We spray small and terraced fields under contract, where tractors cannot go and walking crews are slow.
We want a battery-electric unmanned helicopter for crop spraying, which our own crews will fly and our own workshop will repair.

1. Volume: 200 a year.
2. It carries 16 litres (16 kg) of water-based spray. It delivers at least 1.3 litres a minute at 3 bar pump pressure, over a swath of at least 4 m from 1.5 m above the crop.
3. It runs on 44.4 V lithium packs, which our chargers take. One pack gives 0.13 hours at 3.3 kW, our allowance for full-load hover. We also want a whole load sprayed on one charge with a fifth of the battery left.
4. Ready to fly, but without liquid, it weighs no more than 14 kg.
5. It takes off from farm tracks, so it measures no more than 2.8 m over its turning rotors.
6. Folded without tools, it fits a load space 2.2 m long, 0.8 m wide and 0.9 m high.
7. One person changes the battery and refills without tools. The rotors must not be able to start meanwhile.
8. If the motor or the main battery fails in the air, the pilot can still steer it down.
9. Rotor blades, landing gear and whatever carries the outer nozzles will get broken. Each is replaced with hand tools, without opening the rotor drive.
10. It withstands spray, dust and a daily rinse. Nozzles do not drip after shut-off, and a blocked filter can be cleaned with liquid in the tanks.
11. The maker is a general light-aircraft and machinery shop with machining, sheet metal, welding, tube work, printing and assembly, and has outside suppliers for castings, forgings, mouldings, composites, gears, heat treatment and electronics.

---

**What 28.7 kg asks of the rotor**

I budget 12.7 kg with battery; 16 kg of liquid makes 28.7 kg, or about 280 N. The lift path from rotor hub to frame is sized for 3 g, 840 N.

A 2.2 m rotor sweeps 3.8 m². Ideal hover power is 280^1.5 / √(2 × 1.225 × 3.8) = 1.5 kW. With real blades I estimate 20 N m at 1,270 rpm, 2.7 kW at the mast, and allow 3.3 kW from the battery.

| Choice | Taken | Alternative, and why it loses |
|---|---|---|
| Rotors | One main rotor, one tail rotor | Coaxial rotors are shorter, but need a second mast and blade set for the same swept area |
| Main rotor | 2.2 m; 2.6 m over both rotors | 2.5 m would save 12% of ideal power, but with 40 mm between the discs takes 2.5 + 0.04 + 0.36 = 2.9 m, over the 2.8 m limit, and lengthens blades and tail |
| Reduction | Belt 20:60, then gears 11:47 | One gear pair at 12.8:1 with the same pinion needs a wheel of 141 teeth, 353 mm across |
| Tail drive | Toothed belt with a quarter twist | A shaft needs two bevel gear pairs |
| Liquid | Two 8-litre tanks beside the centre line | One central tank doubles the width over which liquid surges |

The tanks sit close to the mast, so emptying them shifts the balance little. Full, the centre of mass is an estimated 14 mm ahead of the mast: 280 N × 14 mm = 3.9 N m for the cyclic control to trim.

The tail rotor turns 1,320 mm behind the mast, which leaves 1,320 − 180 − 1,100 = 40 mm between the discs in plan. At 1,220 mm they would overlap by 60 mm. The hub stops the spindle at 1.8° and contact would need about 5.4° of flap, but hard aft cyclic on a bending blade could still reach it.

**Motor to mast**

Two 2 mm side plates, 64 mm apart inside, hold milled bearing blocks. The 119.5 mm main gear stands out through windows in the plates, which keeps the frame 68 mm wide over the plates.

| Axis | Needs | Has |
|---|---|---|
| Main rotor | 20 N m in hover | 2.4 × 12.8 = 31 N m rated, 51 peak |
| Freewheel | 4.0 × 3 = 12 N m peak | 17.3 N m |
| Each swashplate servo | 3 N m per blade (estimate) / 30 mm = 100 N per link; two links over three servos on 20 mm horns = 1.3 N m | 1.5 N m rated, 3.5 peak |
| Tail thrust | 20 N m / 1.32 m = 15 N | 360 mm rotor at 6,100 rpm, about 10° of pitch (estimate) |
| Tail servo | To be measured | 0.8 N m rated, 1.8 peak |

At rated torque the gear teeth carry 31 / 0.0588 = 527 N over a 24 mm face. The wheel is acetal and runs greased on a case-hardened pinion cut into the countershaft. Whether its teeth bear this at running heat, and for how long, has still to be worked out. The freewheel sits in the large pulley, ahead of both rotors' drives, so both keep turning together if the motor stops.

The mast is a 15 × 11 mm steel tube. Its M4 cross bolts see 31 / 0.015 = 2.07 kN at each shear plane, or 235 MPa, and 390 MPa at peak torque. Class 12.9 bolts yield in shear at about 0.58 × 1,080 = 630 MPa, so they bear this.

Lift passes from the mast into the top bearing through a closed collar on an M3 cross bolt. At 3 g this sees 840 / (2 × 5.03) = 84 MPa. A split collar would depend on friction on a greased mast. A shim from 0.5 to 1.5 mm thick sets the end play.

**Holding blades that pull 4 kN**

Each 400 g blade pulls about 4.1 kN. Its 8 mm shoulder bolt works in double shear: 4,100 / (2 × 50.3) = 41 MPa. Shoes fill the grip's bore on each side of the blade root, so the bolt isn't bent. The blade folds about this same bolt.

Grip and blade together pull about 4.3 kN on an M6 screw: 4,300 / 20.1 = 214 MPa. A thrust bearing takes this load while the pitch changes. A tongue in a keyway locates each pitch arm, so its two M3 screws needn't hold the blade angle by friction.

The two radial bearings in each grip stand 26 mm apart between centres, as far as the blade root allows. An estimated coning moment of 28 N m puts 28 / 0.026 = 1.08 kN on the outer one, about 1.2 kN with the blade's lift. Its static rating is 1.27 kN.

**Spraying inside the rotor's width**

The boom is 1.77 m wide, 80% of the rotor diameter, to keep spray out of the tip vortices. Five 0.6 L/min nozzles give 3 L/min. At half that rate, 12 of the 16 litres would take 8 min and, at a mean of 2.7 kW, all the energy that may be used. The pump gives 3.5 L/min at 3 bar. It draws up to 6 A, so the spray board is rated for 8 A. The middle nozzle hangs 230 mm behind the mast, where its fan, turned 8°, passes only 3 mm behind the right skid's foot; if a spray test wets the foot, the outrigger must be longer. The arms fold aft at 320 mm from the centre line, and index plungers lock them in both positions. A 50 N push at the tip puts 50 × 565 / 24 = 1.18 kN on the 5 mm plunger pin, 60 MPa.

Each tank has a hand valve ahead of the shared strainer, and every nozzle has an anti-drip valve.

**Making 200 a year**

| Pieces | Material | Process, and what it asks |
|---|---|---|
| Side plates | 6061-T6 | Laser-cut; flat, with all holes in one cut |
| Battery decks, pump plate | 5052-H32 | Laser-cut and folded; inside bend radius 1.5 mm, the sheet's thickness |
| Bearing blocks, tail-tube clamps, saddles | 6061-T6 | Milled from two sides, cross holes in a jig; cutter radii inside |
| Rotor hub, grips, swashplate rings | 7075-T6 | Turned or milled; light and strong |
| Mast, spindle, tail shaft | 42CrMo4 | Turned from tempered stock, ground on bearing fits |
| Countershaft | 16MnCr5 | Turned, hobbed, case-hardened, ground |
| Main gear | Acetal | Milled blank, hobbed on its bore |
| Tail and boom tubes | 6061-T6 | Sawn from drawn tube |
| Hoops, skids | 6061-T6 | Bent soft, aged, welded |
| Tanks | HDPE | Rotationally moulded; rounded edges, fittings spin-welded |
| Tank cradles | PP | Injection-moulded: 800 a year justify a mould; 2 mm walls, 1° draft |
| Boom knuckles, control case | PA12 | Nylon powder printing; no tooling |
| Canopy halves | ABS | Vacuum-formed; draft, joined along the middle |

A carbon tail tube would save roughly 0.1 kg of the aluminium one's 0.3 kg. The mass limit doesn't need it, and aluminium suits pinch clamps and drilled holes.

The hoops are clamped to the frame, not welded, because a weld would soften them where they bend most. The rear hoop carries (156 − 14) / 228 = 62% of the weight, so its wall is 2 mm against 1 mm in front.

With blades and arms folded and battery and canopy off, the centre of mass comes an estimated 135 mm behind the mast. The skids' rear feet stand 195 mm behind it; at 135 mm the aircraft could sit back on its tail guard. If it lands on these two feet alone, each skid bears 140 N × 123 mm = 17 N m at its weld to the rear hoop. That is 63 MPa in its 2 mm wall; a 1 mm wall would see 103 MPa, too much for metal that the weld has softened. Such metal yields near 110 MPa, so the 2 mm wall bears 1.7 times the weight; the landing shock must be worked out before release.

Blades, motor, speed controller, servos, autopilot, pump, valves, nozzles, bearings and belts are bought.

**Power, leads and hoses**

The 10 Ah pack feeds a 200 A controller just above it. A fused pair runs in clips outside the left plate, away from the rotating drive, to a 7.4 V converter for autopilot, receiver and servos. A standby battery takes over if the main supply fails. An arming switch outside the canopy cuts the control supply; without a signal, motor and pump stay off. The 8 mm hoses use push-in ports, except at the strainer, which has hose tails.

**Building and reaching it**

The drive is stacked between its blocks with both endless belts already hung in place. Then come the left side plate, battery decks and motor, the right side plate, landing gear, tail, rotor head, electronics, spray system, battery and canopy. Sliding the motor plate tensions one belt; sliding the tail clamp tensions the other.

For a battery change, six captive thumb screws release the canopy. The plug and ball-lock pin come out by hand, and the pack slides forward.

**Check against the brief**

| Need | Verdict |
|---|---|
| 16 litres | To be measured: 2 × 8.1 = 16.2 litres to the brim as drawn; if moulding tolerance takes the 0.2, the tanks must be enlarged |
| 1.3 L/min at 3 bar | To be tested through the hoses; the nozzles are rated for 3 L/min in all, the pump for 3.5 L/min at 3 bar |
| 4 m swath | To be tested in downwash; fan geometry gives 1.74 + 2 × 1.5 × tan 55° = 6.0 m |
| 0.13 h at 3.3 kW | To be tested: 444 / 3,300 = 0.135 h, but only if a new pack gives its full rated energy and is run empty; otherwise the pack and its bay must grow. Hover draw is to be measured too: 2.7 kW at the mast leaves 0.6 kW for tail rotor and losses |
| Whole load, a fifth left | To be tested, with a pack that gives its full rated energy: 16 / 3 = 5.3 min takes 293 Wh even at the full 3.3 kW, and the pump 6 Wh. Of 0.8 × 444 = 355 Wh, that leaves 56 Wh for take-off, turns and landing: 1 min at 3.3 kW, and longer as the load falls. For the same dose, crews must fly twice as fast as at 1.5 L/min. If they need more time, they need a larger pack |
| 14 kg without liquid | Not shown until weighed: 12.7 kg is a budget, 1.3 kg under |
| 2.8 m over rotors | Met: 2.6 m |
| Folded within 2.2 × 0.8 × 0.9 m | Met with the blades at 5° of pitch or less: 2.01 × 0.71 × 0.86 m; more pitch lifts the tip of one folded blade further |
| Battery and refill without tools, no start | Met by hand fasteners, with the arming switch off |
| Steering down after a failure | To be tested; freewheel and standby battery provide for it |
| Hand-tool repairs | Met: blades and spray arms come off with the drive closed, and so does the landing gear once tanks and boom are off it and the pump plate is unbolted |
| Spray, dust, rinsing | To be tested; control case is gasketed, servos are waterproof. Autopilot, compass, satellite antenna and pump motor stand in the open and the speed controller behind the air scoop, none specified as sealed: they must get sealed types or covers |
| No drip, filter cleaning | Valves and screw-off strainer cap fitted; drip to be tested |
| 200 a year | Processes chosen for it; capacity to be confirmed |

Weak spots, of which I accept only the last:

- The outer grip bearings have almost no reserve in loaded hover. A 2.1 g pull-out roughly doubles their load, beyond the static rating. Crews must feel the grips for notches at each service and change these bearings after a hard pull-out. Both bearings in each grip must become drawn-cup needle rollers on a hardened spindle, slim enough to clear the pitch arm's screws, with a thrust washer at the hub to hold the grip endways. Their spacing, their load and the spindle's bending at 3 g have to be worked out.
- The tail tube's natural frequency has still to be checked against the main rotor's 1,270 / 60 = 21 Hz and its two blades' 42 Hz. If it lies near either, the tube or its struts must be made stiffer.
- Changing either belt means opening the drive.

**Grip bearings, sealing and open sums hold up release**

The model that follows has all of this but the needle rollers and the sealing of the exposed electrical parts. Both hold up its release, and so do the checks of the gear teeth, the skids' landing shock and the tail tube's natural frequency, because people could be hurt.

design.py (build123d, millimetres) builds the pieces and their assembly, and ends with product, the parts list, where each made piece names the folder of its shop programs. Its other words: bodies: what moves as one, the first standing still; joins: how the copies of a body hold; joints: a tree, each at 0 in the pose drawn; stops: copies that meet at the end of a range; loops: pins that close a linkage; couples: gears, screws, belts and cables; cables: drawn only; order: each copy with the way it comes from, and how far; show: about six seconds of the product at work; carries: the load of its use; yearly: how many are made in a year; spec: the ratings, loads, sizes and flows of such a product; drives: what moves each axis; tools: tool points with their payload; balances: it walks, flies, swims or balances. Part 1 of 4:

FILE: design.py
"""Battery-electric crop-spraying helicopter: x forward, y to the left, the mast on the z axis, the skids on z = 0."""
import functools
from bisect import bisect
from contextlib import contextmanager
from itertools import accumulate
from math import acos, asin, atan2, copysign, cos, degrees, dist, hypot, pi, radians, sin, sqrt, tan

from build123d import *


X, Y, Z = Vector(1, 0, 0), Vector(0, 1, 0), Vector(0, 0, 1)
SIDES = (-1, 1)
PITCH = {3: 0.5, 4: 0.7, 5: 0.8, 6: 1.0, 8: 1.25}  # ISO coarse threads
CLEAR = {3: 3.4, 4: 4.5, 5: 5.5, 6: 6.6}  # ISO 273 clearance holes
LEAD_IN, SEAT_FIT, SLIP_FIT = 0.4, 0.01, 0.006  # pressed seats are ground m5; mast, countershaft and spindle h5, so that they draw out of their bearings by hand
RING_GRIP = 0.015  # interference of the outer rings that have a shoulder on one side only
BEARINGS = {"6902": (15, 28, 7), "6901": (12, 24, 6), "6900": (10, 22, 6), "6800": (10, 19, 5), "6806": (30, 42, 7), "686": (6, 13, 5), "MR126": (6, 12, 4), "F688": (8, 16, 5)}

# Rotors
ROTOR_R, HUB_Z, AZIMUTH = 1100, 765, -25
TAIL_R, TAIL_X, TAIL_Y = 180, -1320, -76
BLADE_PITCH = 5
BLADE_BOLT, CHORD, BLADE_THICK, ROOT_THICK, ROOT_R, BLADE_TAPER = 98, 80, 10, 18, 20, (22, 170)
TAIL_BOLT, TAIL_CHORD, TAIL_BLADE_THICK, TAIL_ROOT_THICK, TAIL_ROOT_R, TAIL_TAPER, TAIL_BUSH = 44, 40, 4.5, 6, 9, (10, 52), (6, 10.2)
MAIN_PIN, TAIL_PIN, PIN_PLAY = (8, 30, 6, 11), (4, 16, 3, 7), 0.03  # shoulder bolts, ISO 7379: shoulder and its length, thread and its length

# Drive: belt 20 to 60, greased gears 11 to 47, tail belt 18 to 16
BELT_PITCH, PITCH_LINE, BELT_BACK = 5, 0.57, 1.7  # HTD 5M
GROOVE_R, GROOVE_DEPTH, GROOVE_FLANK, GROOVE_TIP = 1.6, 2.2, 7, 0.5  # its groove: bottom radius, depth, flank angle and tip radius
MOTOR_TEETH, BIG_TEETH, DRIVE_TEETH, TAIL_TEETH = 20, 60, 18, 16
MODULE, PINION_TEETH, GEAR_TEETH = 2.5, 11, 47
SHIFT = {PINION_TEETH: 0.4, GEAR_TEETH: -0.6}  # profile shifts: the pinion has no undercut, and the pair meshes at COUNTER_X
BACKLASH = {PINION_TEETH: 0.06, GEAR_TEETH: 0.26}  # the acetal wheel takes up 0.18 of it when it runs 50 K warm
MAST_D, MAST_BORE, MAST_Z = 15, 11, (463, 752)
TRACK_D, TRACK_Z = 14.96, 640  # above the top bearing the mast is ground e6 for the swashplate's ball to slide on
COUNTER_D, COUNTER_X, MOTOR_X = 12, 72, 153.3
BLOCK_THICK, LOWER_SEAT_Z, MIDDLE_SEAT_Z, TOP_SEAT_Z = 10, 472, 552, 628  # the faces that the bearings go into
COLLAR_D, COLLAR_FLATS, COLLAR_HIGH, COLLAR_HOLE, MAST_SHIM = 23, 19, 12, 3.1, 1  # the collar is cross-bolted to the mast
COLLAR_PIN_Z = TOP_SEAT_Z - MAST_SHIM - COLLAR_HIGH / 2
BLOCK_SCREWS, TOP_SCREWS = (-13, 36, 83), (-9, 9)
BELT_Z, BELT_WIDTH, PULLEY_WIDTH = 487.5, 15, 17
TAIL_BELT_WIDTH, TAIL_PULLEY_WIDTH, PULLEY_HUB, FLANGE_D, PULLEY_PIN = 9, 12, 19, 36, 11
GEAR_Z, GEAR_WIDTH, GEAR_WEB, GEAR_FLANGE, GEAR_BOLT_R, GEAR_HUB_D, GEAR_PIN_Z = 501.5, 24, (7.5, 14.5), 6, 17, 24, 484
CLUTCH_BORE, CLUTCH_D, CLUTCH_LENGTH = 14, 20, 26  # HFL1426 roller freewheel, 17.3 N m
MOTOR_Z, MOTOR_PLATE, MOTOR_BOLT_R, MOTOR_SCREWS = 511, 6, 15, (-14, 14)
COUNTER_PLATE_Z, COUNTER_PLATE = 477, 7

# Frame
HALF, PLATE, THIN_WALL, DAMPING = 32, 2, 0.8, 3
OUT = HALF + PLATE
TUBE_Z, TUBE_D, TUBE_X = 535, 40, (-1284, -64)
CLAMPS_X, CLAMP_THICK, CLAMP_SCREWS, SLIT = (-130, -70), 12, (-21, 25.5), 3
STRUT_FOOT, STRUT_HEAD, STRUT_D, STRUT_EYE, STRUT_NECK = (-130, 472), (-811, 517), 12, 8, 14
STRUT_LENGTH = dist(STRUT_FOOT, STRUT_HEAD)
SADDLE_SCREWS, SADDLE_SCREW_Z, SADDLE_WIDTH, CAP_SCREW_X, CAP_GAP, CAP_EAR = (-6, 6), 463, 14, 12, 1, 11
BATTERY, BATTERY_X, FLOOR_Z, ROOF_Z = (168, 63, 126), 270, 345.5, 476
DECK_THICK, DECK_FLANGE, DECK_SCREWS, DECK_HOLE_Z = 1.5, 14, (-75, 75), 9
ESC_SCREWS = [(x, y) for x in (-44, 30) for y in (-18, 18)]
PLUG, PLUG_X, PLUG_SCREWS = (28, 40, 20), 70, (-15, 15)
LATCH_D = 8
LATCH = (BATTERY_X + (BATTERY[0] + LATCH_D) / 2, 400)
PAD, PAD_X, BUFFER_D, BUFFER_LENGTH = (20, 40, 5), 50, 12, 40  # the battery squeezes pad and buffer by 0.5 each
SPACERS = [STRUT_FOOT, (BATTERY_X - BATTERY[0] / 2 - BUFFER_D / 2 + 0.5, 400), (96, 578)]
LEAD_HOLE, CLIP_D, FUSE_D, FUSE_LENGTH, CLIP_TAB, CLIP_REACH = (-48, 571), 7, 10, 32, 2, 5
PUMP_LEAD_D, PUMP_LEAD_SLOPE = 4, -45  # two clips lead it down behind the main gear
POSTS, POST_Y, POST_SPACER, GROMMET_D, GROMMET_LENGTH = [(-49, 585), (160, 534), (208, 516)], 69, 10.5, 9, 7.6
CASE, CASE_X, CASE_Z, CASE_WALL, CASE_SCREWS = (150, 63.8, 67), -145, 565, 1.6, [(-104, 573), (-84, 573)]
LID_SCREWS = [(x, y) for x in (-70, 70) for y in (-27, 27)]
LEDGE, GASKET, GASKET_GAP, LID_STOP = 4.5, 2, 1.4, 5  # the lid squeezes its gasket by 30% and stops on four pips
GLANDS_Y, GLAND_Z, LID_GLAND_X, SWITCH_AT, SWITCH_WALL = (-10, 10), 27, 64.5, (-45, 45), 3
BOARD, BOARD_X, BOARD_Z, BOARD_HOLES = (84, 52, 1.6), -20, 10, [(x, y) for x in (-38, 38) for y in (-22, 22)]

# Head and controls
SWASH_Z, SERVO_BALL_R, PITCH_BALL_R, DRIVER_BALL_R, SWASH_ARMS = 688, 55.5, 30, 35, (0, 120, 240)
BALL_D, BALL_HALF, EYE_WIDTH, ROD_END = 8, 4.5, 3.6, 17
LINK_LENGTH, LINK_OFFSET, LINK_WIDTH, BUSH_D, EYE_D = 28, 2.2, 6, 5.5, 10
DRIVER_PIVOT, DRIVER_LENGTH, RUN = (21, -42), 22, 0.05
HUB_HALF, HUB_D, STEM_D, HUB_BOLT, HUB_BOLT_WAY, SPINDLE_D, SPINDLE_HALF, DAMPER = 25, 34, 27, -27, Vector(1, 1).normalized(), 10, 68.5, (20, 9)
DAMPER_FREE = 20.4  # polyurethane of 95 Shore A, preloaded by its seat; the dampers carry the rotor's torque
TEETER_D = 11  # the spindle meets this bore at 1.8 degrees; the main blades end 40 short of the tail rotor's disc
GRIP_X, GRIP_D, GRIP_FLAT, GRIP_ARM_FLAT, GRIP_SCREWS, GRIP_BEARINGS = (26, 112), 34, 15.25, 15.5, (37, 44), (26, 52)  # the bearings stand as far apart as the blade's root allows
GRIP_FORK, GRIP_FLAT_END, FORK_R, GRIP_BORE, SHOE = 73, 50, 4, 24.2, (22, 13)
TONGUE_X, TONGUE_WIDTH, TONGUE_HIGH, TONGUE_PLAY = (28, 47), 6, 1.5, 0.03  # keys the pitch arm to its grip, so that the link can't slew it on its screws
KEYWAY_DEEP, KEYWAY_R = TONGUE_HIGH + 0.2, 2.5
THRUST_RING = (15, 21, 1.5)  # lies on the outer bearing's outer ring and backs the 51100 under its balls, which run on a 17 circle
THRUST_X = GRIP_BEARINGS[1] + BEARINGS["6900"][2] + THRUST_RING[2]
SERVO_Z, HORN, REAR_SERVO_X, SERVO_HOLES, SERVO_SPACER = 612, 20, -48, [(x, y) for x in (-14, 34) for y in (-5, 5)], 10
FRONT_SERVO_X, HORN_TOP, LUG = SERVO_BALL_R - HORN, 15, 2.5
STAY_Z, STAY_DEEP = 2 * SWASH_Z - HUB_Z - DRIVER_PIVOT[1], 12  # the standing scissors mirror the turning ones

# Tail
TAIL_HALF, TAIL_PLATE, TAIL_CLAMP_X, TAIL_CLAMP_LENGTH, TAIL_SPACER_X = 22, 4, -1272, 24, -26
TAIL_SCREWS = [(x, z) for x in (-6, 6) for z in (-16, 16)]
TAIL_SHAFT_D, TAIL_SHAFT_END, TAIL_SPINDLE, TAIL_BEARINGS, TAIL_RING, TAIL_THRUST = 8, 8, 25.5, (12, 16), (8.5, 11.8, 1), 4.5
TAIL_BALL, TAIL_GRIP_D, TAIL_FORK, TAIL_FLAT, TAIL_FORK_R = (20.5, -16.5), 18, 32, 8.25, 1
SLIDER_Y, CRANK_Z, CRANK_ARMS, TAIL_HORN, PUSHROD, SLEEVE_END = -36.25, 562, (48, 55), 14, 50, -15
GUARD_D, GUARD_WALL, GUARD_TOP, GUARD_RUNS, GUARD_ANGLE, GUARD_R, GUARD_BOLTS = 10, 2, 502, (59, 228), 35, 40, (496, 486)
KEEL, TAIL_EAR, TAIL_PINCH, KEY_SLOT = 8, 15, [(x, -27.5) for x in (-6.5, 6.5)], (6, 4.2)

# Landing gear
LEG_D, LEG_WALL, LEG_R, TRACK, HOOPS_X, HOOP_Z, SKID_Z = 16, 1, 48, 197, (-72, 156), 440, 10.5
REAR_WALL, CRUSH_D = 2, 6  # the rear hoop bears three fifths of the weight, and the skids all of it behind this hoop in a tail-low landing; the pump's bolts cross their rung in crush sleeves
SKID_REAR, SKID_RUNS, SKID_ANGLE = -192, (384, 48), 32  # far enough aft to stand folded without the battery
RUNG_Z, CROSS_RUNG_Z, CROSS_RUNG_D, COPE = 127, 143, 12, 3.5
SLEEVES_X, SLEEVE_LENGTH = (-168, 170), 22

# Spray system
TANK_Y, TANK_WIDTH, TANK_WALL, TANK_EDGE, TANK_Z = 93.5, 185, 2, 18, 370
TANK_FRONT, BAND_WIDTH, BAND_THICK, BAND_Y, CRADLE_WALL = 147.5, 15, 1.2, 45.5, 2  # the bands lie so far to each side of a tank's middle
TANK = [(TANK_FRONT - 22, -22, 22), (-124, -22, 22), (12, -50, 120), (46, -163, 40), (TANK_FRONT - 30, -173, 30)]  # the circles that its side wraps: x, z, radius
NECK_X, NECK_D, NECK_HIGH, NECK_PITCH, NECK_RELIEF, FILLER_D, OUTLET_X = -45, 50, 20, 3, (2.5, 7.5, 45.6), 42, 75
TANK_FLOOR = TANK[3][1] - TANK[3][2]
VALVE_TOP, VALVE_LENGTH = -8, 46  # under the tank's floor
BOOM_X, BOOM_Z, ARM_Z, BOOM_D, BOOM_HALF, FOLD_Y, SOCKET = -94, 402, 373, 22, 885, 320, (18, 42)
BOOM_CLAMP_Y, NOZZLES_Y, OUTRIGGER = 122, (540, 868), (-136, -17)
HINGE_D, FOLD, STOP_R, STOP_WIDTH, STOP_ARC, STOP_HIGH = 36, 90, 11.5, 8, 30, 6
HINGE_HALF, PIVOT_SINK, LOCK_R, LOCK_D, LOCK_PLATE, LOCK_BOSS, LOCK_STROKE = 13, 3, 24, 5, 5, 16, 6
HOSE_D, PORT_D, PORT_DEPTH = 8, 12, 10  # push-in ports for 8 x 6 hose
BOOM_SPAN, BOOM_LEAN = hypot(HOOPS_X[0] - BOOM_X, HOOP_Z - BOOM_Z), degrees(atan2(HOOP_Z - BOOM_Z, HOOPS_X[0] - BOOM_X))
PUMP_X, PUMP_Z, PUMP_SCREWS, PUMP_BOLTS_Y, PUMP_PLATE = 200, 150, [(y, z) for y in (-14, 14) for z in (205, 245)], (-16, 16), 1.5
PUMP_PLATE_X = HOOPS_X[1] + CROSS_RUNG_D / 2
PUMP_STAY, PUMP_PLATE_Z = (PUMP_PLATE_X + DECK_HOLE_Z, 340), (134, 347)

# Canopy: x, half width, bottom, top, fullness above and below, height of the widest line
CANOPY_WALL, DRAFT, CROWN, BOND_LINE = 1.2, 5, 0.05, 0.15
CANOPY = [(-125, 72, 430, 650, (3.6, 3), 545), (-40, 75, 400, 652, (3.6, 3), 525), (50, 80, 345, 652, (3.4, 3), 500), (115, 84, 310, 649, (3, 3), 480), (150, 86, 297, 643, (2.7, 2.9), 468),
          (200, 88, 290, 627, (2.4, 2.8), 455), (255, 88, 291, 604, (2.2, 2.7), 445), (315, 83, 299, 572, (2.1, 2.6), 433), (378, 72, 316, 530, (2, 2.4), 420), (440, 52, 343, 479, (2, 2.2), 406),
          (482, 30, 368, 433, (2, 2), 396), (505, 12, 383, 403, (2, 2), 391), (513, 8, 385, 396, (2, 2), 390)]
CANOPY_EDGE = [(-114, 597, 4), (-38, 597, 60), (24, 597, 60), (66, 613, 40), (88, 634, 10), (92, 700, 0), (560, 700, 0), (560, 250, 0), (214, 250, 0), (208, 292, 20), (193, 360, 100), (172, 420, 40),
               (166, 452, 12), (126, 455, 40), (47, 474, 100), (-29, 504, 100), (-106, 534, 6)]
SCOOP = [(186, 20, 80, 383, 405, 2.4, 394), (230, 6, 94, 358, 422, 2.5, 390), (280, -3, 103, 338, 431, 2.7, 384), (322, -7, 107, 326, 436, 2.8, 380)]
SCOOP_MOUTH, MOUTH_WIDTH, VENT_X, VENT_D = (332, 430), 12, 176, 48


# Drawing aids
FEATURES = []


def piece(build):
    """Builds a piece once, and keeps its holes and turned outline with it for the shop."""
    @functools.cache
    @functools.wraps(build)
    def built(*sizes):
        FEATURES.clear()
        part = build(*sizes)
        part.holes = [f for f in FEATURES if isinstance(f, dict)]
        part.outline = next((f for f in FEATURES if isinstance(f, list)), None)
        return part
    return built


def at(origin, z=Z, x=None):
    return Plane(Vector(origin), x_dir=x, z_dir=z).location


def polar(r, angle):
    return r * cos(radians(angle)), r * sin(radians(angle))


def turn(outline, plane=Plane.XZ):
    """Revolves an outline of (radius, height) points about the plane's second axis."""
    FEATURES.append(list(outline))
    revolve(plane * Face(Wire.make_polygon(outline)), Axis(plane.origin, plane.y_dir))


def rod(start, along, d, length, mode=Mode.ADD):
    add(Solid.make_cylinder(d / 2, length, Plane(Vector(start), z_dir=along)), mode=mode)


def block(xs, ys, zs, mode=Mode.ADD):
    add(Solid.make_box(xs[1] - xs[0], ys[1] - ys[0], zs[1] - zs[0], Plane((xs[0], ys[0], zs[0]))), mode=mode)


def hole(kind, start, along, d, depth, through):
    FEATURES.append({"kind": kind, "at": Vector(start), "along": Vector(along).normalized(), "d": d, "depth": depth, "through": through})
    rod(start, along, d, depth, Mode.SUBTRACT)


def drilled(start, along, d, depth, through=True):
    hole("drill", start, along, d, depth, through)


def bored(start, along, d, depth):
    hole("open", start, along, d, depth, True)


def reamed(start, along, d, depth):
    hole("ream", start, along, d, depth, True)


def tapped(start, along, m, depth, through=False):
    """A thread at its major diameter; a blind one has three pitches of core hole below it."""
    hole("tap", start, along, m, depth, through)
    if not through:
        rod(start, along, m - PITCH[m], depth + 3 * PITCH[m], Mode.SUBTRACT)


def seat(start, along, d, depth, through=False):
    """A bored H7 seat with a lead-in."""
    hole("seat", start, along, d, depth, through)
    add(Solid.make_cone(d / 2 + LEAD_IN, d / 2, LEAD_IN, Plane(Vector(start), z_dir=along)), mode=Mode.SUBTRACT)


def soften(sketch, inside, outside=0.0):
    """The sketch's face with its hollow corners rounded for the cutter, and its outer corners for the hand."""
    face = sketch.sketch_local.faces()[0]

    def corners(proud):
        found = []
        for v in face.vertices():
            ways = [(e % 0) if ((e @ 0) - Vector(v)).length < 1e-5 else -(e % 1) for e in face.edges() if not e.is_closed and min(((e @ t) - Vector(v)).length for t in (0, 1)) < 1e-5]
            if len(ways) == 2 and (ways[0] + ways[1]).length > 0.2 and face.is_inside(Vector(v) + (ways[0] + ways[1]).normalized() * 0.1) == proud:
                found.append(v)
        return found
    for radius, proud in ((inside, False), (outside, True)):
        if radius and (picked := corners(proud)):
            face = face.fillet_2d(radius, picked)
    return sketch.workplanes[0] * (face if face.normal_at().Z > 0 else -face)


def rounded_outline(corners):
    """A face from (x, y, radius) corners."""
    face = Face(Wire.make_polygon([c[:2] for c in corners]))
    for x, y, r in corners:
        if r:
            face = face.fillet_2d(r, [face.vertices().sort_by_distance((x, y, 0))[0]])
    return face if face.normal_at().Z > 0 else -face


def tangent(a, b):
    """The outward direction, in degrees, of the straight run from circle a to circle b, going anticlockwise."""
    return degrees(atan2(b[1] - a[1], b[0] - a[0]) - acos((a[2] - b[2]) / dist(a[:2], b[:2])))


def rim(circle, angle, grow=0.0):
    return Vector(*circle[:2]) + Vector(*polar(circle[2] + grow, angle))


def wrapped(circles, grow=0.0):
    """The face that a band wraps round (x, y, radius) circles, taken anticlockwise."""
    edges = []
    for before, this, after in zip(circles[-1:] + circles[:-1], circles, circles[1:] + circles[:1]):
        a, b = tangent(before, this), tangent(this, after)
        edges += [Edge.make_three_point_arc(rim(this, a, grow), rim(this, a + (b - a) % 360 / 2, grow), rim(this, b, grow)), Edge.make_line(rim(this, b, grow), rim(after, b, grow))]
    return Face(Wire(edges))


def bent_path(start, heading, moves):
    """A centre line in the XY plane: a number is a straight run, (angle, radius) a bend to the left, or to the right if negative."""
    here, edges = Vector(start), []
    for move in moves:
        if isinstance(move, tuple):
            side = copysign(90, move[0])
            centre = here + Vector(*polar(move[1], heading + side))
            points = [centre + Vector(*polar(move[1], heading - side + move[0] * k / 2)) for k in range(3)]
            edges.append(Edge.make_three_point_arc(*points))
            here, heading = points[-1], heading + move[0]
        else:
            edges.append(Edge.make_line(here, here + Vector(*polar(move, heading))))
            here += Vector(*polar(move, heading))
    return Wire(edges)


def bent_tube(path, d, wall):
    mouth = Plane(path @ 0, z_dir=path % 0)
    sweep(Face(Wire.make_circle(d / 2, mouth), [Wire.make_circle(d / 2 - wall, mouth)]), path)


def straight_tube(d, wall, length):
    with BuildPart() as tube:
        with BuildSketch():
            Circle(d / 2)
            Circle(d / 2 - wall, mode=Mode.SUBTRACT)
        extrude(amount=length)
    return tube.part


def tip_r(teeth):
    return MODULE * (teeth / 2 + 1 + SHIFT[teeth])


def gear_face(teeth):
    """Involute teeth of 20 degrees, the first on +x."""
    pitch_r, tip = MODULE * teeth / 2, tip_r(teeth)
    base, root = pitch_r * cos(radians(20)), tip - 2.25 * MODULE
    thick = MODULE * (pi / 2 + 2 * SHIFT[teeth] * tan(radians(20))) - BACKLASH[teeth]

    def half_angle(r):
        pressure = acos(min(base / r, 1))
        return degrees(thick / (2 * pitch_r) + tan(radians(20)) - radians(20) - tan(pressure) + pressure)
    start = max(base, root)
    radii, edges = [start + (tip - start) * k / 4 for k in range(5)], []
    for k in range(teeth):
        mid, step = 360 * k / teeth, 360 / teeth
        up, down = ([Vector(*polar(r, mid + side * half_angle(r))) for r in radii] for side in SIDES)
        edges += [Edge.make_spline(up), Edge.make_line(up[-1], down[-1]), Edge.make_spline(down[::-1])]
        gap = [down[0], *([Vector(*polar(root, a)) for a in (mid + half_angle(start), mid + step - half_angle(start))] if base > root else []), Vector(*polar(start, mid + step - half_angle(start)))]
        edges += [Edge.make_line(a, b) for a, b in zip(gap, gap[1:])]
    return Face(Wire(edges))


def pulley_r(teeth):
    return teeth * BELT_PITCH / (2 * pi) - PITCH_LINE


def groove_r(teeth):
    return pulley_r(teeth) - GROOVE_DEPTH + GROOVE_R


def core_r(teeth):
    return pulley_r(teeth) - GROOVE_DEPTH - 0.2


def pulley_face(teeth):
    """HTD grooves, the first on +x: a round bottom, flared flanks and rounded tips."""
    r, bottom = pulley_r(teeth), Vector(groove_r(teeth), 0)
    along, across = Vector(*polar(1, GROOVE_FLANK)), Vector(*polar(1, GROOVE_FLANK + 90))
    foot = bottom + across * GROOVE_R
    start = foot + across * GROOVE_TIP
    tip = start + along * (sqrt((r - GROOVE_TIP) ** 2 - start.dot(across) ** 2) - start.dot(along))
    out = tip.normalized()
    flank = [foot, tip - across * GROOVE_TIP, tip + (out - across).normalized() * GROOVE_TIP, out * r]
    other = [Vector(p.X, -p.Y) for p in flank]
    pitch = [Edge.make_three_point_arc(*other[:0:-1]), Edge.make_line(other[1], other[0]), Edge.make_three_point_arc(other[0], bottom - X * GROOVE_R, foot), Edge.make_line(*flank[:2]),
             Edge.make_three_point_arc(*flank[1:]), Edge.make_three_point_arc(flank[3], polar(r, 180 / teeth), other[3].rotate(Axis.Z, 360 / teeth))]
    return Face(Wire([edge.rotate(Axis.Z, 360 * k / teeth) for k in range(teeth) for edge in pitch]))


def belt_teeth(teeth, width):
    extrude(Face(pulley_face(teeth).outer_wire(), [Wire.make_circle(core_r(teeth) - 0.1)]), width / 2, Z, both=True)


def section(x, y0, y1, z0, z1, n, mid):
    """The outline across X at x: y0 to y1 wide at height mid, z0 to z1 high; n is 2 for an ellipse and more for a fuller shape; a crown gives it draft."""
    y, half, edges = (y0 + y1) / 2, (y1 - y0) / 2, []
    for high, power in zip((z1 - mid, z0 - mid), n):
        turns = [k * pi / 400 for k in range(401)]
        full = [(copysign(abs(cos(t)) ** (2 / power), cos(t)), abs(sin(t)) ** (2 / power) if 0 < k < 400 else 0) for k, t in enumerate(turns)]
        fine = [Vector(x, y + half * u, mid + high * v * (1 - CROWN * abs(u))) for u, v in full]
        run = [0, *accumulate((b - a).length for a, b in zip(fine, fine[1:]))]
        spots = [(bisect(run, s := run[-1] * k / 16) - 1, s) for k in range(1, 16)]
        points = [fine[0], *(fine[i] + (fine[i + 1] - fine[i]) * ((s - run[i]) / (run[i + 1] - run[i])) for i, s in spots), fine[-1]]
        edges.append(Edge.make_spline(points, [Vector(0, 0, way * copysign(run[-1] / 16, high)) for way in (1, -1)], parameters=list(range(17)), scale=False))
    return Wire(edges)


def even(rows, count):
    """Rows at even steps, on curves that pass through the given ones and never overshoot them."""
    flat = [(*r[:5], *(r[5] if isinstance(r[5], tuple) else (r[5], r[5])), r[6]) for r in rows]
    steps = [hypot(b[0] - a[0], max(abs(v - u) for u, v in zip(a[1:5], b[1:5]))) for a, b in zip(flat, flat[1:])]
    rates = [[(v - u) / h for u, v in zip(a, b)] for a, b, h in zip(flat, flat[1:], steps)]
    slopes = [rates[0], *([2 * p * q / (p + q) if p * q > 0 else 0 for p, q in zip(a, b)] for a, b in zip(rates, rates[1:])), rates[-1]]
    out = []
    for i in range(count):
        s, k = i * sum(steps) / (count - 1), 0
        while k < len(steps) - 1 and s > steps[k]:
            s, k = s - steps[k], k + 1
        t, h = s / steps[k], steps[k]
        r = [(1 + 2 * t) * (1 - t) ** 2 * a + t * (1 - t) ** 2 * h * p + t * t * (3 - 2 * t) * b + t * t * (t - 1) * h * q for a, b, p, q in zip(flat[k], flat[k + 1], slopes[k], slopes[k + 1])]
        out.append((*r[:5], (r[5], r[6]), r[7]))
    return out


def lofted(rows, count, wall=0.0):
    """A smooth solid along X through rows (x, y0, y1, z0, z1, n, mid); with a wall, the room inside it."""
    rows = even(rows, count)
    near = [(rows[max(k - 1, 0)], rows[min(k + 1, count - 1)]) for k in range(count)]
    rows = [(r[0], *(r[i] + wall * hypot(1, (b[i] - a[i]) / (b[0] - a[0])) * (1 if i % 2 else -1) for i in range(1, 5)), *r[5:]) for r, (a, b) in zip(rows, near)]
    return Solid.make_loft([section(*r) for r in rows])


# Frame
@piece
def make_side_plate():
    """Drawn flat: its x and y are the aircraft's x and z."""
    deck_holes = [(BATTERY_X + x, z) for x in DECK_SCREWS for z in (FLOOR_Z - DECK_HOLE_Z, ROOF_Z + DECK_HOLE_Z)]
    servos = (REAR_SERVO_X, FRONT_SERVO_X)
    with BuildPart() as plate:
        with BuildSketch():
            add(rounded_outline([(-138, 458, 4), (172, 458, 6), (172, 372, 20), (163, 354, 20), (163, 331, 4), (366, 331, 8), (366, 492, 8), (240, 492, 20), (214, 526, 10), (166, 545, 10), (118, 560, 20), (78, 628, 5), (22, 628, 3),
                                 (16, 639, 3), (-16, 639, 3), (-22, 628, 3), (-69, 628, 3), (-69, 581, 4), (-112, 581, 4), (-116, 567, 3), (-138, 567, 4)]))
            for window in ([(-54, 473, 6), (126, 473, 6), (126, 529, 6), (-54, 529, 6)], [(-118, 486, 6), (-82, 486, 6), (-82, 522, 6), (-118, 522, 6)], [(-34, 569, 6), (80, 569, 6), (66, 593, 6), (-34, 593, 6)],
                           [(194, 352, 6), (322, 352, 6), (194, 456, 6)], [(346, 352, 6), (346, 470, 6), (202, 470, 6)], [(-50, 537, 4), (110, 537, 4), (110, 547, 4), (-50, 547, 4)]):
                add(rounded_outline(window), mode=Mode.SUBTRACT)
            with Locations(*[(x + 10, SERVO_Z) for x in servos]):
                RectangleRounded(40.8, 20.8, 1, mode=Mode.SUBTRACT)
            with Locations(*[(MOTOR_X + x, z) for x in MOTOR_SCREWS for z in (MOTOR_Z - MOTOR_PLATE / 2, COUNTER_PLATE_Z - COUNTER_PLATE / 2)]):
                SlotCenterToCenter(5, CLEAR[3], mode=Mode.SUBTRACT)  # the motor slides here to tension its belt
            with Locations(*[(x, z) for x in BLOCK_SCREWS for z in (LOWER_SEAT_Z - BLOCK_THICK / 2, MIDDLE_SEAT_Z + BLOCK_THICK / 2)], *[(x, TOP_SEAT_Z + BLOCK_THICK / 2) for x in TOP_SCREWS],
                           *[(x, TUBE_Z + z) for x in CLAMPS_X for z in CLAMP_SCREWS], *[(x + dx, SADDLE_SCREW_Z) for x in HOOPS_X for dx in SADDLE_SCREWS],
                           *[(x + dx, SERVO_Z + dz) for x in servos for dx, dz in SERVO_HOLES], *deck_holes, *POSTS, *CASE_SCREWS):
                Circle(CLEAR[3] / 2, mode=Mode.SUBTRACT)
            with Locations(*SPACERS):
                Circle(CLEAR[4] / 2, mode=Mode.SUBTRACT)
            with Locations(PUMP_STAY):
                SlotCenterToCenter(3, CLEAR[3], rotation=90, mode=Mode.SUBTRACT)  # takes up the welded gear's scatter
            with Locations(LATCH):
                Circle(LATCH_D / 2 + 0.1, mode=Mode.SUBTRACT)
            with Locations(LEAD_HOLE):
                Circle(GROMMET_D / 2, mode=Mode.SUBTRACT)
        extrude(amount=PLATE)
    return plate.part


@piece
def make_frame_doubler():
    with BuildPart() as strip:
        with BuildSketch():
            with Locations((0, -23)):
                RectangleRounded(14, 108, 4)
            with Locations(*[(0, z) for z in CLAMP_SCREWS]):
                Circle(CLEAR[3] / 2, mode=Mode.SUBTRACT)
            with Locations((0, STRUT_FOOT[1] - TUBE_Z)):
                Circle(CLEAR[4] / 2, mode=Mode.SUBTRACT)
        extrude(amount=PLATE)
    return strip.part


def side_threads(xs, z, m=3, depth=7):
    for x in xs:
        for side in SIDES:
            tapped((x, side * HALF, z), -side * Y, m, depth)


@piece
def make_bearing_block():
    """Carries mast and countershaft; one below the drive and one, upside down, above it"""
    with BuildPart() as body:
        with BuildSketch(mode=Mode.PRIVATE) as plan:
            with Locations((35, 0)):
                Rectangle(106, 36)
            with Locations(*[(x, 0) for x in BLOCK_SCREWS]):
                Rectangle(10, 2 * HALF)
            with Locations((37, 0)):
                RectangleRounded(36, 24, 6, mode=Mode.SUBTRACT)
        extrude(soften(plan, 5.5, 1), -BLOCK_THICK)
        for x, size in ((0, "6902"), (COUNTER_X, "6901")):
            seat((x, 0, 0), -Z, BEARINGS[size][1] - RING_GRIP, BEARINGS[size][2])
            bored((x, 0, 0), -Z, BEARINGS[size][1] - 3, BLOCK_THICK)
        side_threads(BLOCK_SCREWS, -BLOCK_THICK / 2)
    return body.part


@piece
def make_top_block():
    with BuildPart() as body:
        with BuildSketch(mode=Mode.PRIVATE) as plan:
            Circle(18)
            Rectangle(27, 2 * HALF)
            with Locations((0, -HALF), (0, HALF)):
                SlotCenterToCenter(14, 9, rotation=90, mode=Mode.SUBTRACT)
        extrude(soften(plan, 5.5, 0.8), -BLOCK_THICK)
        seat((0, 0, 0), -Z, BEARINGS["6902"][1] - RING_GRIP, BEARINGS["6902"][2])
        bored((0, 0, 0), -Z, 25, BLOCK_THICK)
        side_threads(TOP_SCREWS, -BLOCK_THICK / 2)
    return body.part


def motor_plan():
    with BuildSketch(mode=Mode.PRIVATE) as plan:
        Rectangle(37, 2 * HALF)
        with Locations((0, -HALF), (0, HALF)):
            RectangleRounded(19, 22, 5.5, mode=Mode.SUBTRACT)
    return soften(plan, 0, 1)


@piece
def make_motor_plate():
    """Motor flange: four M4 on a 30 circle"""
    with BuildPart() as body:
        extrude(motor_plan(), -MOTOR_PLATE)
        drilled((0, 0, 0), -Z, 14, MOTOR_PLATE)
        for k in range(4):
            drilled(polar(MOTOR_BOLT_R, 45 + 90 * k), -Z, CLEAR[4], MOTOR_PLATE)
        side_threads(MOTOR_SCREWS, -MOTOR_PLATE / 2)
    return body.part


@piece
def make_counter_plate():
    """Carries the free end of the motor shaft"""
    with BuildPart() as body:
        extrude(motor_plan(), -COUNTER_PLATE)
        seat((0, 0, 0), -Z, BEARINGS["686"][1] - RING_GRIP, BEARINGS["686"][2])
        drilled((0, 0, 0), -Z, 10.5, COUNTER_PLATE)
        side_threads(MOTOR_SCREWS, -COUNTER_PLATE / 2)
    return body.part


def split_ring(sketch, inside, length, slit_way):
    """Extrudes a clamp's outline about the tail tube, bores it and slits it."""
    extrude(soften(sketch, inside, 1.5), length / 2, both=True)
    seat((0, 0, length / 2), -Z, TUBE_D, length, True)
    block((-SLIT / 2, SLIT / 2), sorted((0, slit_way * 60)), (-length, length), Mode.SUBTRACT)


def pinch(height, reach):
    """A screw across the slit: free in the ear on -x, threaded in the other."""
    drilled((-reach, height, 0), X, CLEAR[3], reach)
    tapped((reach, height, 0), -X, 3, reach, True)


@piece
def make_tube_clamp():
    with BuildPart() as clamp:
        with BuildSketch(mode=Mode.PRIVATE) as face:
            Circle(24)
            with Locations(*[(0, y) for y in CLAMP_SCREWS]):
                Rectangle(2 * HALF, 9)
        split_ring(face, 2.1, CLAMP_THICK, 1)
        drilled((-HALF, CLAMP_SCREWS[1], 0), X, CLEAR[3], HALF)
        tapped((HALF, CLAMP_SCREWS[1], 0), -X, 3, HALF, True)
        for side in SIDES:
            tapped((side * HALF, CLAMP_SCREWS[0], 0), -side * X, 3, 9)
        tapped((0, CLAMP_SCREWS[0] - 4.5, 0), Y, 3, 6, True)  # locating screw
    return clamp.part


@piece
def make_gear_saddle():
    """Clamps a hoop where it bends most, so that no weld softens it there; z = 0 on the side plate"""
    high, half, foot = SADDLE_SCREW_Z - HOOP_Z, CAP_SCREW_X + 4, CAP_GAP / 2
    with BuildPart() as saddle:
        with BuildSketch():
            add(rounded_outline([(-half, foot, 0.5), (half, foot, 0.5), (half, 11, 3), (10.5, high + 5, 2), (-10.5, high + 5, 2), (-half, 11, 3)]))
            Circle(LEG_D / 2, mode=Mode.SUBTRACT)
        extrude(amount=-SADDLE_WIDTH)
        drilled((0, high - 7, 0), -Z, 10, SADDLE_WIDTH)
        for side, x in zip(SIDES, SADDLE_SCREWS):
            tapped((x, high, 0), -Z, 3, 7)
            tapped((side * CAP_SCREW_X, foot, -SADDLE_WIDTH / 2), Y, 3, 7.5)
    return saddle.part


@piece
def make_saddle_cap():
    half, top = CAP_SCREW_X + 4, -CAP_GAP / 2
    with BuildPart() as cap:
        with BuildSketch():
            add(rounded_outline([(-half, top, 0.5), (-half, top - CAP_EAR, 1), (half, top - CAP_EAR, 1), (half, top, 0.5)]))
            Circle(LEG_D / 2, mode=Mode.SUBTRACT)
        extrude(amount=-SADDLE_WIDTH)
        for side in SIDES:
            drilled((side * CAP_SCREW_X, top - CAP_EAR, -SADDLE_WIDTH / 2), Y, CLEAR[3], CAP_EAR)
    return cap.part


def pillar(d, length, m_low, m_high):
    with BuildPart() as post:
        turn([(0, 0), (d / 2 - 0.3, 0), (d / 2, 0.3), (d / 2, length - 0.3), (d / 2 - 0.3, length), (0, length)])
        tapped((0, 0, 0), Z, m_low, 10)
        tapped((0, 0, length), -Z, m_high, 10)
    return post.part


@piece
def make_frame_spacer():
    return pillar(8, 2 * HALF, 4, 4)


@piece
def make_tail_spacer():
    return pillar(7, 2 * TAIL_HALF, 3, 3)


@piece
def make_canopy_post():
    return pillar(8, POST_Y - OUT, 3, 4)


def channel(t):
    """The section of a folded sheet that fits between the side plates."""
    return rounded_outline([(-HALF, 0, 2 * t), (HALF, 0, 2 * t), (HALF, DECK_FLANGE, 0), (HALF - t, DECK_FLANGE, 0), (HALF - t, t, t), (t - HALF, t, t), (t - HALF, DECK_FLANGE, 0), (-HALF, DECK_FLANGE, 0)])


@piece
def make_battery_deck():
    """Floor and roof of the battery bay"""
    t = DECK_THICK
    with BuildPart() as deck:
        extrude(Plane.YZ * channel(t), BATTERY[0] / 2, both=True)
        for x in DECK_SCREWS:
            rod((x, -HALF, DECK_HOLE_Z), Y, CLEAR[3], 2 * HALF, Mode.SUBTRACT)
        extrude(deck_cutouts(), t, mode=Mode.SUBTRACT)
    return deck.part


def deck_cutouts():
    with BuildSketch(mode=Mode.PRIVATE) as cutouts:
        with Locations(*ESC_SCREWS, *[(PLUG_X, y) for y in PLUG_SCREWS]):
            Circle(CLEAR[3] / 2)
        with Locations((-7, 0)):
            RectangleRounded(56, 40, 6)
    return cutouts.sketch


@piece
def make_battery_pad():
    """Presses the battery onto its floor with about 20 N"""
    with BuildPart() as pad:
        with BuildSketch():
            RectangleRounded(*PAD[:2], 4)
        extrude(amount=PAD[2])
    return pad.part


@piece
def make_battery_buffer():
    """On the spacer behind the battery, which it presses against the latch"""
    return straight_tube(BUFFER_D, 2, BUFFER_LENGTH)


# Main drive
@piece
def make_mast():
    r, track, bore, step, length = (MAST_D - SLIP_FIT) / 2, TRACK_D / 2, MAST_BORE / 2, TRACK_Z - MAST_Z[0], MAST_Z[1] - MAST_Z[0]
    with BuildPart() as mast:
        turn([(bore, 0), (r - 0.5, 0), (r, 0.5), (r, step), (track, step + 2), (track, length - 0.5), (track - 0.5, length), (bore, length)])
        for z, across in ((GEAR_PIN_Z, Y), (HUB_Z + HUB_BOLT, HUB_BOLT_WAY)):
            drilled(Z * (z - MAST_Z[0]) - across * r, across, 4.1, 2 * r)
        drilled((0, -r, COLLAR_PIN_Z - MAST_Z[0]), Y, COLLAR_HOLE, 2 * r)  # across the blades, where their flapping stresses the mast least
    return mast.part


@piece
def make_mast_collar():
    """Takes the rotor's lift from its cross bolt into the top bearing, and fits either way up; z = 0 on the bolt"""
    with BuildPart() as collar:
        with BuildSketch():
            Circle(COLLAR_D / 2)
            Rectangle(COLLAR_D, COLLAR_FLATS, mode=Mode.INTERSECT)  # seats for the bolt's head and nut
        extrude(amount=COLLAR_HIGH / 2, both=True)
        seat(Z * COLLAR_HIGH / 2, -Z, MAST_D, COLLAR_HIGH, True)
        chamfer(collar.faces().sort_by(Axis.Z)[0].inner_wires()[0].edges(), LEAD_IN)
        drilled(-Y * COLLAR_FLATS / 2, Y, COLLAR_HOLE, COLLAR_FLATS)
    return collar.part


@piece
def make_gear_hub():
    r, bore = GEAR_HUB_D / 2, MAST_D / 2
    face, top = (GEAR_Z + z - LOWER_SEAT_Z for z in GEAR_WEB)
    with BuildPart() as hub:
        turn([(bore + LEAD_IN, 0), (9.5, 0), (9.5, 1), (r, 1), (r, face - GEAR_FLANGE), (23, face - GEAR_FLANGE), (23, face), (r, face), (r, top - 0.5), (r - 0.5, top),
              (bore + LEAD_IN, top), (bore, top - LEAD_IN), (bore, LEAD_IN)])
        for k in range(6):
            tapped((*polar(GEAR_BOLT_R, 60 * k), face), -Z, 4, GEAR_FLANGE, True)
        drilled((0, -r, GEAR_PIN_Z - LOWER_SEAT_Z), Y, 4.1, GEAR_HUB_D)
    return hub.part


GEAR_RIM = 94


@piece
def make_main_gear():
    with BuildPart() as gear:
        rod((0, 0, GEAR_WEB[0]), Z, GEAR_RIM + 2, GEAR_WEB[1] - GEAR_WEB[0])
        seat((0, 0, GEAR_WEB[1]), -Z, GEAR_HUB_D, GEAR_WEB[1] - GEAR_WEB[0], True)
        for k in range(6):
            rod(polar(36, 30 + 60 * k), Z, 20, GEAR_WIDTH, Mode.SUBTRACT)
            drilled((*polar(GEAR_BOLT_R, 60 * k), GEAR_WEB[1]), -Z, CLEAR[4], GEAR_WEB[1] - GEAR_WEB[0])
        extrude(Face(gear_face(GEAR_TEETH).outer_wire(), [Wire.make_circle(GEAR_RIM / 2)]), GEAR_WIDTH, dir=Z)
    return gear.part


PINION = (-0.5, GEAR_WIDTH + 1.5)
COUNTER_ENDS = (LOWER_SEAT_Z - 6 - GEAR_Z, MIDDLE_SEAT_Z + 6 - GEAR_Z)
CLUTCH_TRACK = (PINION[0] - 2 - CLUTCH_LENGTH, PINION[0] - 2)


@piece
def make_countershaft():
    """The pinion is cut on the shaft; z = 0 is the underside of the main gear."""
    r, track, (low, high), (start, end) = (COUNTER_D - SLIP_FIT) / 2, (CLUTCH_BORE - SLIP_FIT) / 2, COUNTER_ENDS, CLUTCH_TRACK
    with BuildPart() as shaft:
        turn([(0, low), (r - 0.5, low), (r, low + 0.5), (r, start), (track - 0.3, start), (track, start + 0.6), (track, end), (9, end), (9, PINION[0] - 0.6), (9.6, PINION[0]), (10, PINION[0]), (10, PINION[1]),
              (8.6, PINION[1]), (8, PINION[1] + 0.6), (8, PINION[1] + 1), (r, PINION[1] + 1), (r, high - 0.5), (r - 0.5, high), (0, high)])
        fillet([e for e in shaft.edges().filter_by(GeomType.CIRCLE) if e.radius < track + 1e-3 and start + 1 < e.arc_center.Z < high - 1], 0.5)
        extrude(Pos(0, 0, PINION[0]) * gear_face(PINION_TEETH), PINION[1] - PINION[0])
        reamed((0, -r, TUBE_Z + PULLEY_PIN - GEAR_Z), Y, 3, 2 * r)
    return shaft.part


@piece
def make_big_pulley():
    half, hub_low = PULLEY_WIDTH / 2, LOWER_SEAT_Z + 1 - BELT_Z
    with BuildPart() as pulley:
        rod((0, 0, -half), Z, 2 * core_r(BIG_TEETH), PULLEY_WIDTH)
        for side in SIDES:
            rod((0, 0, side * 2), side * Z, 85, half, Mode.SUBTRACT)
        rod((0, 0, hub_low), Z, 30, CLUTCH_LENGTH)
        for k in range(6):
            rod((*polar(29, 60 * k), -half), Z, 22, PULLEY_WIDTH, Mode.SUBTRACT)
        seat((0, 0, hub_low + CLUTCH_LENGTH), -Z, CLUTCH_D - 0.03, CLUTCH_LENGTH, True)
        belt_teeth(BIG_TEETH, PULLEY_WIDTH)
    return pulley.part


def small_pulley(teeth, width, bore, hub_end, nose, low_end, high_end):
    """A toothed wheel between two spigots for its flanges; noses reach the bearings."""
    r, hub, half, b = core_r(teeth), PULLEY_HUB / 2, width / 2, bore / 2
    low = [(b + LEAD_IN, low_end), *([(nose, low_end), (nose, -half - 1)] if low_end < -half - 1 else [])]
    high = [*([(nose, hub_end), (nose, high_end)] if high_end > hub_end else []), (b + LEAD_IN, high_end)]
    turn([*low, (hub - 0.3, -half - 1), (hub, -half - 0.7), (hub, -half), (r, -half), (r, half), (hub, half), (hub, hub_end - 0.3), (hub - 0.3, hub_end), *high, (b, high_end - LEAD_IN), (b, low_end + LEAD_IN)])
    belt_teeth(teeth, width)


@piece
def make_motor_pulley():
    with BuildPart() as pulley:
        small_pulley(MOTOR_TEETH, PULLEY_WIDTH, 6, 17, 0, -9.5, 17)
        tapped((PULLEY_HUB / 2 + 0.1, 0, 13.2), -X, 4, 8, True)
    return pulley.part


@piece
def make_drive_pulley():
    with BuildPart() as pulley:
        small_pulley(DRIVE_TEETH, TAIL_PULLEY_WIDTH, COUNTER_D, 16, 7.7, -7, MIDDLE_SEAT_Z - TUBE_Z)
        reamed((0, -10, PULLEY_PIN), Y, 3, 20)
    return pulley.part


@piece
def make_tail_pulley():
    with BuildPart() as pulley:
        small_pulley(TAIL_TEETH, TAIL_PULLEY_WIDTH, TAIL_SHAFT_D, 16, 5.25, 1 - TAIL_HALF, TAIL_HALF - 1)
        reamed((0, -10, PULLEY_PIN), Y, 3, 20)
    return pulley.part


@piece
def make_pulley_flange():
    with BuildPart() as flange:
        add(straight_tube(FLANGE_D, (FLANGE_D - PULLEY_HUB) / 2 - 0.05, 1))
    return flange.part


# Rotor head: x along the blade, z = 0 on the spindle
@piece
def make_rotor_hub():
    r, foot, waist = HUB_D / 2, DRIVER_PIVOT[1] - 6, -15
    with BuildPart() as hub:
        with BuildSketch(Plane.YZ):
            add(rounded_outline([(-r, waist, 0), (r, waist, 0), (r, r, r - 0.1), (-r, r, r - 0.1)]))
        extrude(amount=HUB_HALF, both=True)
        with BuildSketch(Plane.XY.offset(foot), mode=Mode.PRIVATE) as stem:
            Circle(STEM_D / 2)
            Rectangle(2 * HUB_HALF, LINK_WIDTH)
        extrude(soften(stem, 4.2), waist - foot)
        seat((0, 0, foot), Z, TRACK_D, MAST_Z[1] - HUB_Z - foot)
        drilled((HUB_HALF, 0, 0), -X, TEETER_D, 2 * HUB_HALF)
        drilled(Z * HUB_BOLT - HUB_BOLT_WAY * STEM_D / 2, HUB_BOLT_WAY, 4.1, STEM_D)
        tapped((0, 0, r), -Z, 5, r - 4, True)  # grease hole
        for side in SIDES:
            seat((side * HUB_HALF, 0, 0), -side * X, *DAMPER)
            tapped((side * DRIVER_PIVOT[0], side * LINK_WIDTH / 2, DRIVER_PIVOT[1]), -side * Y, 3, LINK_WIDTH, True)
    return hub.part


@piece
def make_spindle():
    r, end = (SPINDLE_D - SLIP_FIT) / 2, SPINDLE_HALF
    with BuildPart() as spindle:
        turn([(0, -end), (r - 0.4, -end), (r, 0.4 - end), (r, end - 0.4), (r - 0.4, end), (0, end)])
        for side in SIDES:
            tapped((0, 0, side * end), -side * Z, 6, 16)
    return spindle.part


@piece
def make_damper():
    return straight_tube(DAMPER_FREE, (DAMPER_FREE - SPINDLE_D) / 2, DAMPER[1])


@piece
def make_blade_grip():
    (root, end), r, seat_r, (inner, outer) = GRIP_X, GRIP_D / 2, (BEARINGS["6900"][1] - RING_GRIP) / 2, GRIP_BEARINGS
    bore, step = GRIP_BORE / 2, THRUST_X - 0.5
    with BuildPart() as grip:
        turn([(seat_r + LEAD_IN, root), (r - 1, root), (r, root + 1), (r, end - 3), (r - 2, end), (bore, end), (bore, step), (seat_r + LEAD_IN, step), (seat_r, step - LEAD_IN), (seat_r, outer), (7.5, outer),
              (7.5, inner + 6), (seat_r, inner + 6), (seat_r, root + LEAD_IN)], Plane(origin=(0, 0, 0), x_dir=Y, z_dir=-Z))
        with BuildSketch(Plane.XZ):
            with Locations((end, 0)):
                RectangleRounded(2 * (end - GRIP_FORK), ROOT_THICK, FORK_R)
            with Locations((end, GRIP_FLAT + 10), (end, -GRIP_FLAT - 10)):
                RectangleRounded(2 * (end - GRIP_FORK), 20, FORK_R)
        extrude(amount=r, both=True, mode=Mode.SUBTRACT)
        block((root, GRIP_FLAT_END), (-r, -GRIP_ARM_FLAT), (-r, r), Mode.SUBTRACT)
        with BuildSketch(Plane.XZ.offset(GRIP_ARM_FLAT)):
            with Locations((root, 0)):
                RectangleRounded(2 * (GRIP_FLAT_END - root), TONGUE_WIDTH, KEYWAY_R)
        extrude(amount=-KEYWAY_DEEP, mode=Mode.SUBTRACT)
        reamed((BLADE_BOLT, 0, GRIP_FLAT), -Z, MAIN_PIN[0], 2 * GRIP_FLAT)
        for x in GRIP_SCREWS:
            tapped((x, KEYWAY_DEEP - GRIP_ARM_FLAT, 0), Y, 3, 7, True)
    return grip.part

@piece
def make_fork_shoe():
    """Fills the grip's bore between a tine and the blade, so that the bolt works in shear"""
    r = GRIP_BORE / 2 - 0.03
    with BuildPart() as shoe:
        with BuildSketch(Plane.YZ):
            Circle(r)
            with Locations((0, ROOT_THICK / 2)):
                Rectangle(SHOE[1], r, align=(Align.CENTER, Align.MIN), mode=Mode.INTERSECT)
        extrude(amount=SHOE[0] / 2, both=True)
        reamed((0, 0, ROOT_THICK / 2), Z, MAIN_PIN[0], r - ROOT_THICK / 2)
    return shoe.part


@piece
def make_pitch_arm():
    y, ball, half = -GRIP_ARM_FLAT, -PITCH_BALL_R, (TONGUE_WIDTH - TONGUE_PLAY) / 2
    with BuildPart() as arm:
        with BuildSketch():
            add(rounded_outline([(48, y, 0.5), (27, y, 1), (26, y - 7, 3.2), (15, ball + 5, 6), (BALL_HALF, ball + 5, 1), (BALL_HALF, ball - 5, 1), (25, ball - 5, 6), (32, y - 6, 3.2), (48, y - 6, 2)]))
        extrude(amount=5, both=True)
        block(TONGUE_X, (y, y + TONGUE_HIGH), (-half, half))
        chamfer(arm.faces().sort_by(Axis.Y)[-1].edges().filter_by(Axis.X), LEAD_IN)
        tapped((BALL_HALF, ball, 0), X, 3, 6)
        for x in GRIP_SCREWS:
            drilled((x, y + TONGUE_HIGH, 0), -Y, CLEAR[3], 6.5 + TONGUE_HIGH)
    return arm.part


def blade_section(x, nose, chord, thick, fullness=0.0):
    """A NACA four-digit section across X with a blunt trailing edge; with fullness 1, the slab of the root."""
    def half(s):
        foil = 5 * (0.2969 * sqrt(s) - 0.126 * s - 0.3516 * s ** 2 + 0.2843 * s ** 3 - 0.1015 * s ** 4) + 0.03 * s
        return thick * (foil + fullness * (sqrt(1 - (1 - s) ** 8) * (1 - 0.3 * s ** 8) / 2 - foil))
    shares = [(k / 16) ** 2 for k in range(17)]
    skins = [[Vector(x, nose + s * chord, side * half(s)) for s in shares] for side in SIDES]
    return Face(Wire([*[Edge.make_spline(skin, parameters=list(range(17))) for skin in skins], Edge.make_line(skins[1][-1], skins[0][-1])]))


def blade(length, chord, thick, root_thick, root_r, taper, bolt_hole):
    """A symmetric blade along x from its bolt, leading edge on -y."""
    nose, tip = 0.2 - root_r, length - chord / 8
    blends = [(taper[0] - 1 + (taper[1] - taper[0] + 1) * k / 6, (1 + cos(pi * k / 6)) / 2) for k in range(7)]
    with BuildPart() as wing:
        with BuildSketch():
            add(rounded_outline([(-root_r, -root_r, root_r - 0.5), (taper[0], -root_r, 0), (taper[0], root_r, 0), (-root_r, root_r, root_r - 0.5)]))
        extrude(amount=root_thick / 2, both=True)
        loft([blade_section(x, nose, chord + f * (-2 * nose - chord), thick + f * (root_thick - 0.4 - thick), f) for x, f in blends])
        extrude(blade_section(taper[1], nose, chord, thick), tip - taper[1], X)
        loft([blade_section(tip + out * chord / 8, nose + 0.6 * (1 - size) * chord, size * chord, size ** 2 * thick) for out, size in ((0, 1), (0.6, 0.94), (1, 0.8))])
        rod((0, 0, root_thick / 2), -Z, bolt_hole, root_thick, Mode.SUBTRACT)
    return wing.part


@piece
def make_main_blade():
    """From a blade moulder, in matched pairs. It pulls 4.1 kN at 1270 rpm: 41 MPa of shear in its bolt, and 190 MPa of bending if the shoes bore nothing."""
    return blade(ROTOR_R - BLADE_BOLT, CHORD, BLADE_THICK, ROOT_THICK, ROOT_R, BLADE_TAPER, MAIN_PIN[0])


@piece
def make_tail_blade():
    """From the same moulder. It pulls 530 N at 6190 rpm, 85 MPa in its bolt; with the grip, 800 N lie on a thrust bearing that bears 2.2 kN."""
    return blade(TAIL_R - TAIL_BOLT, TAIL_CHORD, TAIL_BLADE_THICK, TAIL_ROOT_THICK, TAIL_ROOT_R, TAIL_TAPER, TAIL_BUSH[0] + 0.1)


@piece
def make_swash_inner():
    """The turning ring; z = 0 is the centre of the swashplate's ball."""
    with BuildPart() as ring:
        with BuildSketch(mode=Mode.PRIVATE) as plan:
            Circle(19)
            Rectangle(2 * (DRIVER_BALL_R - BALL_HALF), 8)
            Rectangle(8, 2 * (PITCH_BALL_R - BALL_HALF))
        extrude(soften(plan, 4.2, 1), 5, both=True)
        rod((0, 0, -5), -Z, 33, 4)
        rod((0, 0, -9), -Z, BEARINGS["6806"][0] + SEAT_FIT, BEARINGS["6806"][2])
        seat((0, 0, 5), -Z, 25.96, 9.5)
        bored((0, 0, 5), -Z, 24, 21)
        for side in SIDES:
            tapped((side * (DRIVER_BALL_R - BALL_HALF), 0, 0), -side * X, 3, 6)
            tapped((0, side * (PITCH_BALL_R - BALL_HALF), 0), -side * Y, 3, 6)
    return ring.part


@piece
def make_swash_outer():
    reach = SERVO_BALL_R - BALL_HALF
    with BuildPart() as ring:
        with BuildSketch(Plane.XY.offset(-9), mode=Mode.PRIVATE) as plan:
            Circle(27)
            for angle in (*SWASH_ARMS, 90):
                with Locations(Rot(0, 0, angle)):
                    Rectangle(reach - 2.5, 8, align=(Align.MIN, Align.CENTER))
        extrude(soften(plan, 2.1), -8.5)
        with BuildSketch(Plane.XY.offset(-9)):
            for angle in (*SWASH_ARMS, 90):
                with Locations(Rot(0, 0, angle) * Pos(reach - 3.5, 0)):
                    Rectangle(7, 8)
        extrude(amount=13.5)
        seat((0, 0, -9), -Z, BEARINGS["6806"][1] - RING_GRIP, BEARINGS["6806"][2])
        bored((0, 0, -17.5), Z, 39, 8.5)
        for angle in (*SWASH_ARMS, 90):
            tapped(polar(reach, angle), polar(-1, angle), 3, 7, True)
    return ring.part


@piece
def make_scissor_post():
    """Carries the scissors that keep the outer ring from turning; z = 0 on the side plate"""
    pivot = STAY_Z - TOP_SEAT_Z - BLOCK_THICK / 2
    with BuildPart() as post:
        with BuildSketch(mode=Mode.PRIVATE) as face:
            Rectangle(27, BLOCK_THICK)
            Rectangle(LINK_WIDTH, pivot + 4.4, align=(Align.CENTER, Align.MIN))
        extrude(soften(face, 4.2, 1), STAY_DEEP)
        for x in TOP_SCREWS:
            drilled((x, 0, STAY_DEEP), -Z, CLEAR[3], STAY_DEEP)
        tapped((LINK_WIDTH / 2, pivot, SERVO_BALL_R - DRIVER_BALL_R + DRIVER_PIVOT[0] - OUT), -X, 3, LINK_WIDTH, True)
    return post.part


@piece
def make_driver_arm():
    with BuildPart() as arm:
        extrude(wrapped([(0, 0, 4.4), (DRIVER_LENGTH, 0, 3.8)]), LINK_WIDTH)
        reamed((0, 0, LINK_WIDTH), -Z, BUSH_D, LINK_WIDTH)
        tapped((DRIVER_LENGTH, 0, LINK_WIDTH), -Z, 3, LINK_WIDTH, True)
    return arm.part


@piece
def make_eye_link():
    """Ball at the origin, hinge across the far end: drives the swashplate and sets the tail blades."""
    low = -EYE_WIDTH / 2
    with BuildPart() as link:
        with BuildSketch(Plane.XY.offset(low), mode=Mode.PRIVATE) as plan:
            Circle(6.5)
            Rectangle(LINK_LENGTH + 4, LINK_WIDTH, align=(Align.MIN, Align.CENTER))
        extrude(soften(plan, 4.2), 2 * (LINK_OFFSET - low))
        block((-7, 18), (-7, 7), (-low, 7), Mode.SUBTRACT)
        seat((0, 0, -low), -Z, 9.96, EYE_WIDTH, True)
        reamed((LINK_LENGTH, -LINK_WIDTH / 2, LINK_OFFSET), Y, BUSH_D, LINK_WIDTH)
    return link.part


# Tail
@piece
def make_tail_tube():
    with BuildPart() as tube:
        add(straight_tube(TUBE_D, THIN_WALL, TUBE_X[1] - TUBE_X[0]))
        drilled((0, -TUBE_D / 2, CLAMPS_X[0] - TUBE_X[0]), Y, 3.1, 2)
        with BuildSketch(Plane((0, 0, TAIL_CLAMP_X - TUBE_X[0]), x_dir=Z, z_dir=-Y)):
            SlotCenterToCenter(*KEY_SLOT)  # the tail clamp's key screw slides here as the belt is tensioned
        extrude(amount=TUBE_D, mode=Mode.SUBTRACT)
    return tube.part


@piece
def make_strut():
    return straight_tube(STRUT_D, THIN_WALL, STRUT_LENGTH - 2 * STRUT_NECK)


@piece
def make_strut_end():
    r, plug = STRUT_D / 2, STRUT_D / 2 - THIN_WALL - 0.05
    with BuildPart() as end:
        turn([(0, -7), (r - 1, -7), (r, -6), (r, STRUT_NECK), (plug, STRUT_NECK), (plug, STRUT_NECK + 15), (plug - 0.5, STRUT_NECK + 16), (0, STRUT_NECK + 16)])
        for side in SIDES:
            block((-r, r), sorted((side * STRUT_EYE / 2, side * r)), (-7, 9), Mode.SUBTRACT)
        drilled((0, STRUT_EYE / 2, 0), -Y, CLEAR[4], STRUT_EYE)
    return end.part


EAR, EAR_SCREW = 7, 28


@piece
def make_strut_clamp():
    wing, reach = STRUT_HEAD[1] - TUBE_Z, OUT + PLATE
    with BuildPart() as clamp:
        with BuildSketch(mode=Mode.PRIVATE) as face:
            Circle(23.5)
            with Locations((0, wing)):
                Rectangle(2 * reach, 9)
            with Locations((0, -28)):
                Rectangle(2 * EAR, 14)
            with Locations((0, 22)):
                Rectangle(24, 10)
        split_ring(face, 2.1, CLAMP_THICK, -1)
        pinch(-EAR_SCREW - 2, EAR)
        for side in SIDES:
            tapped((side * reach, wing, 0), -side * X, 4, 10)
    return clamp.part
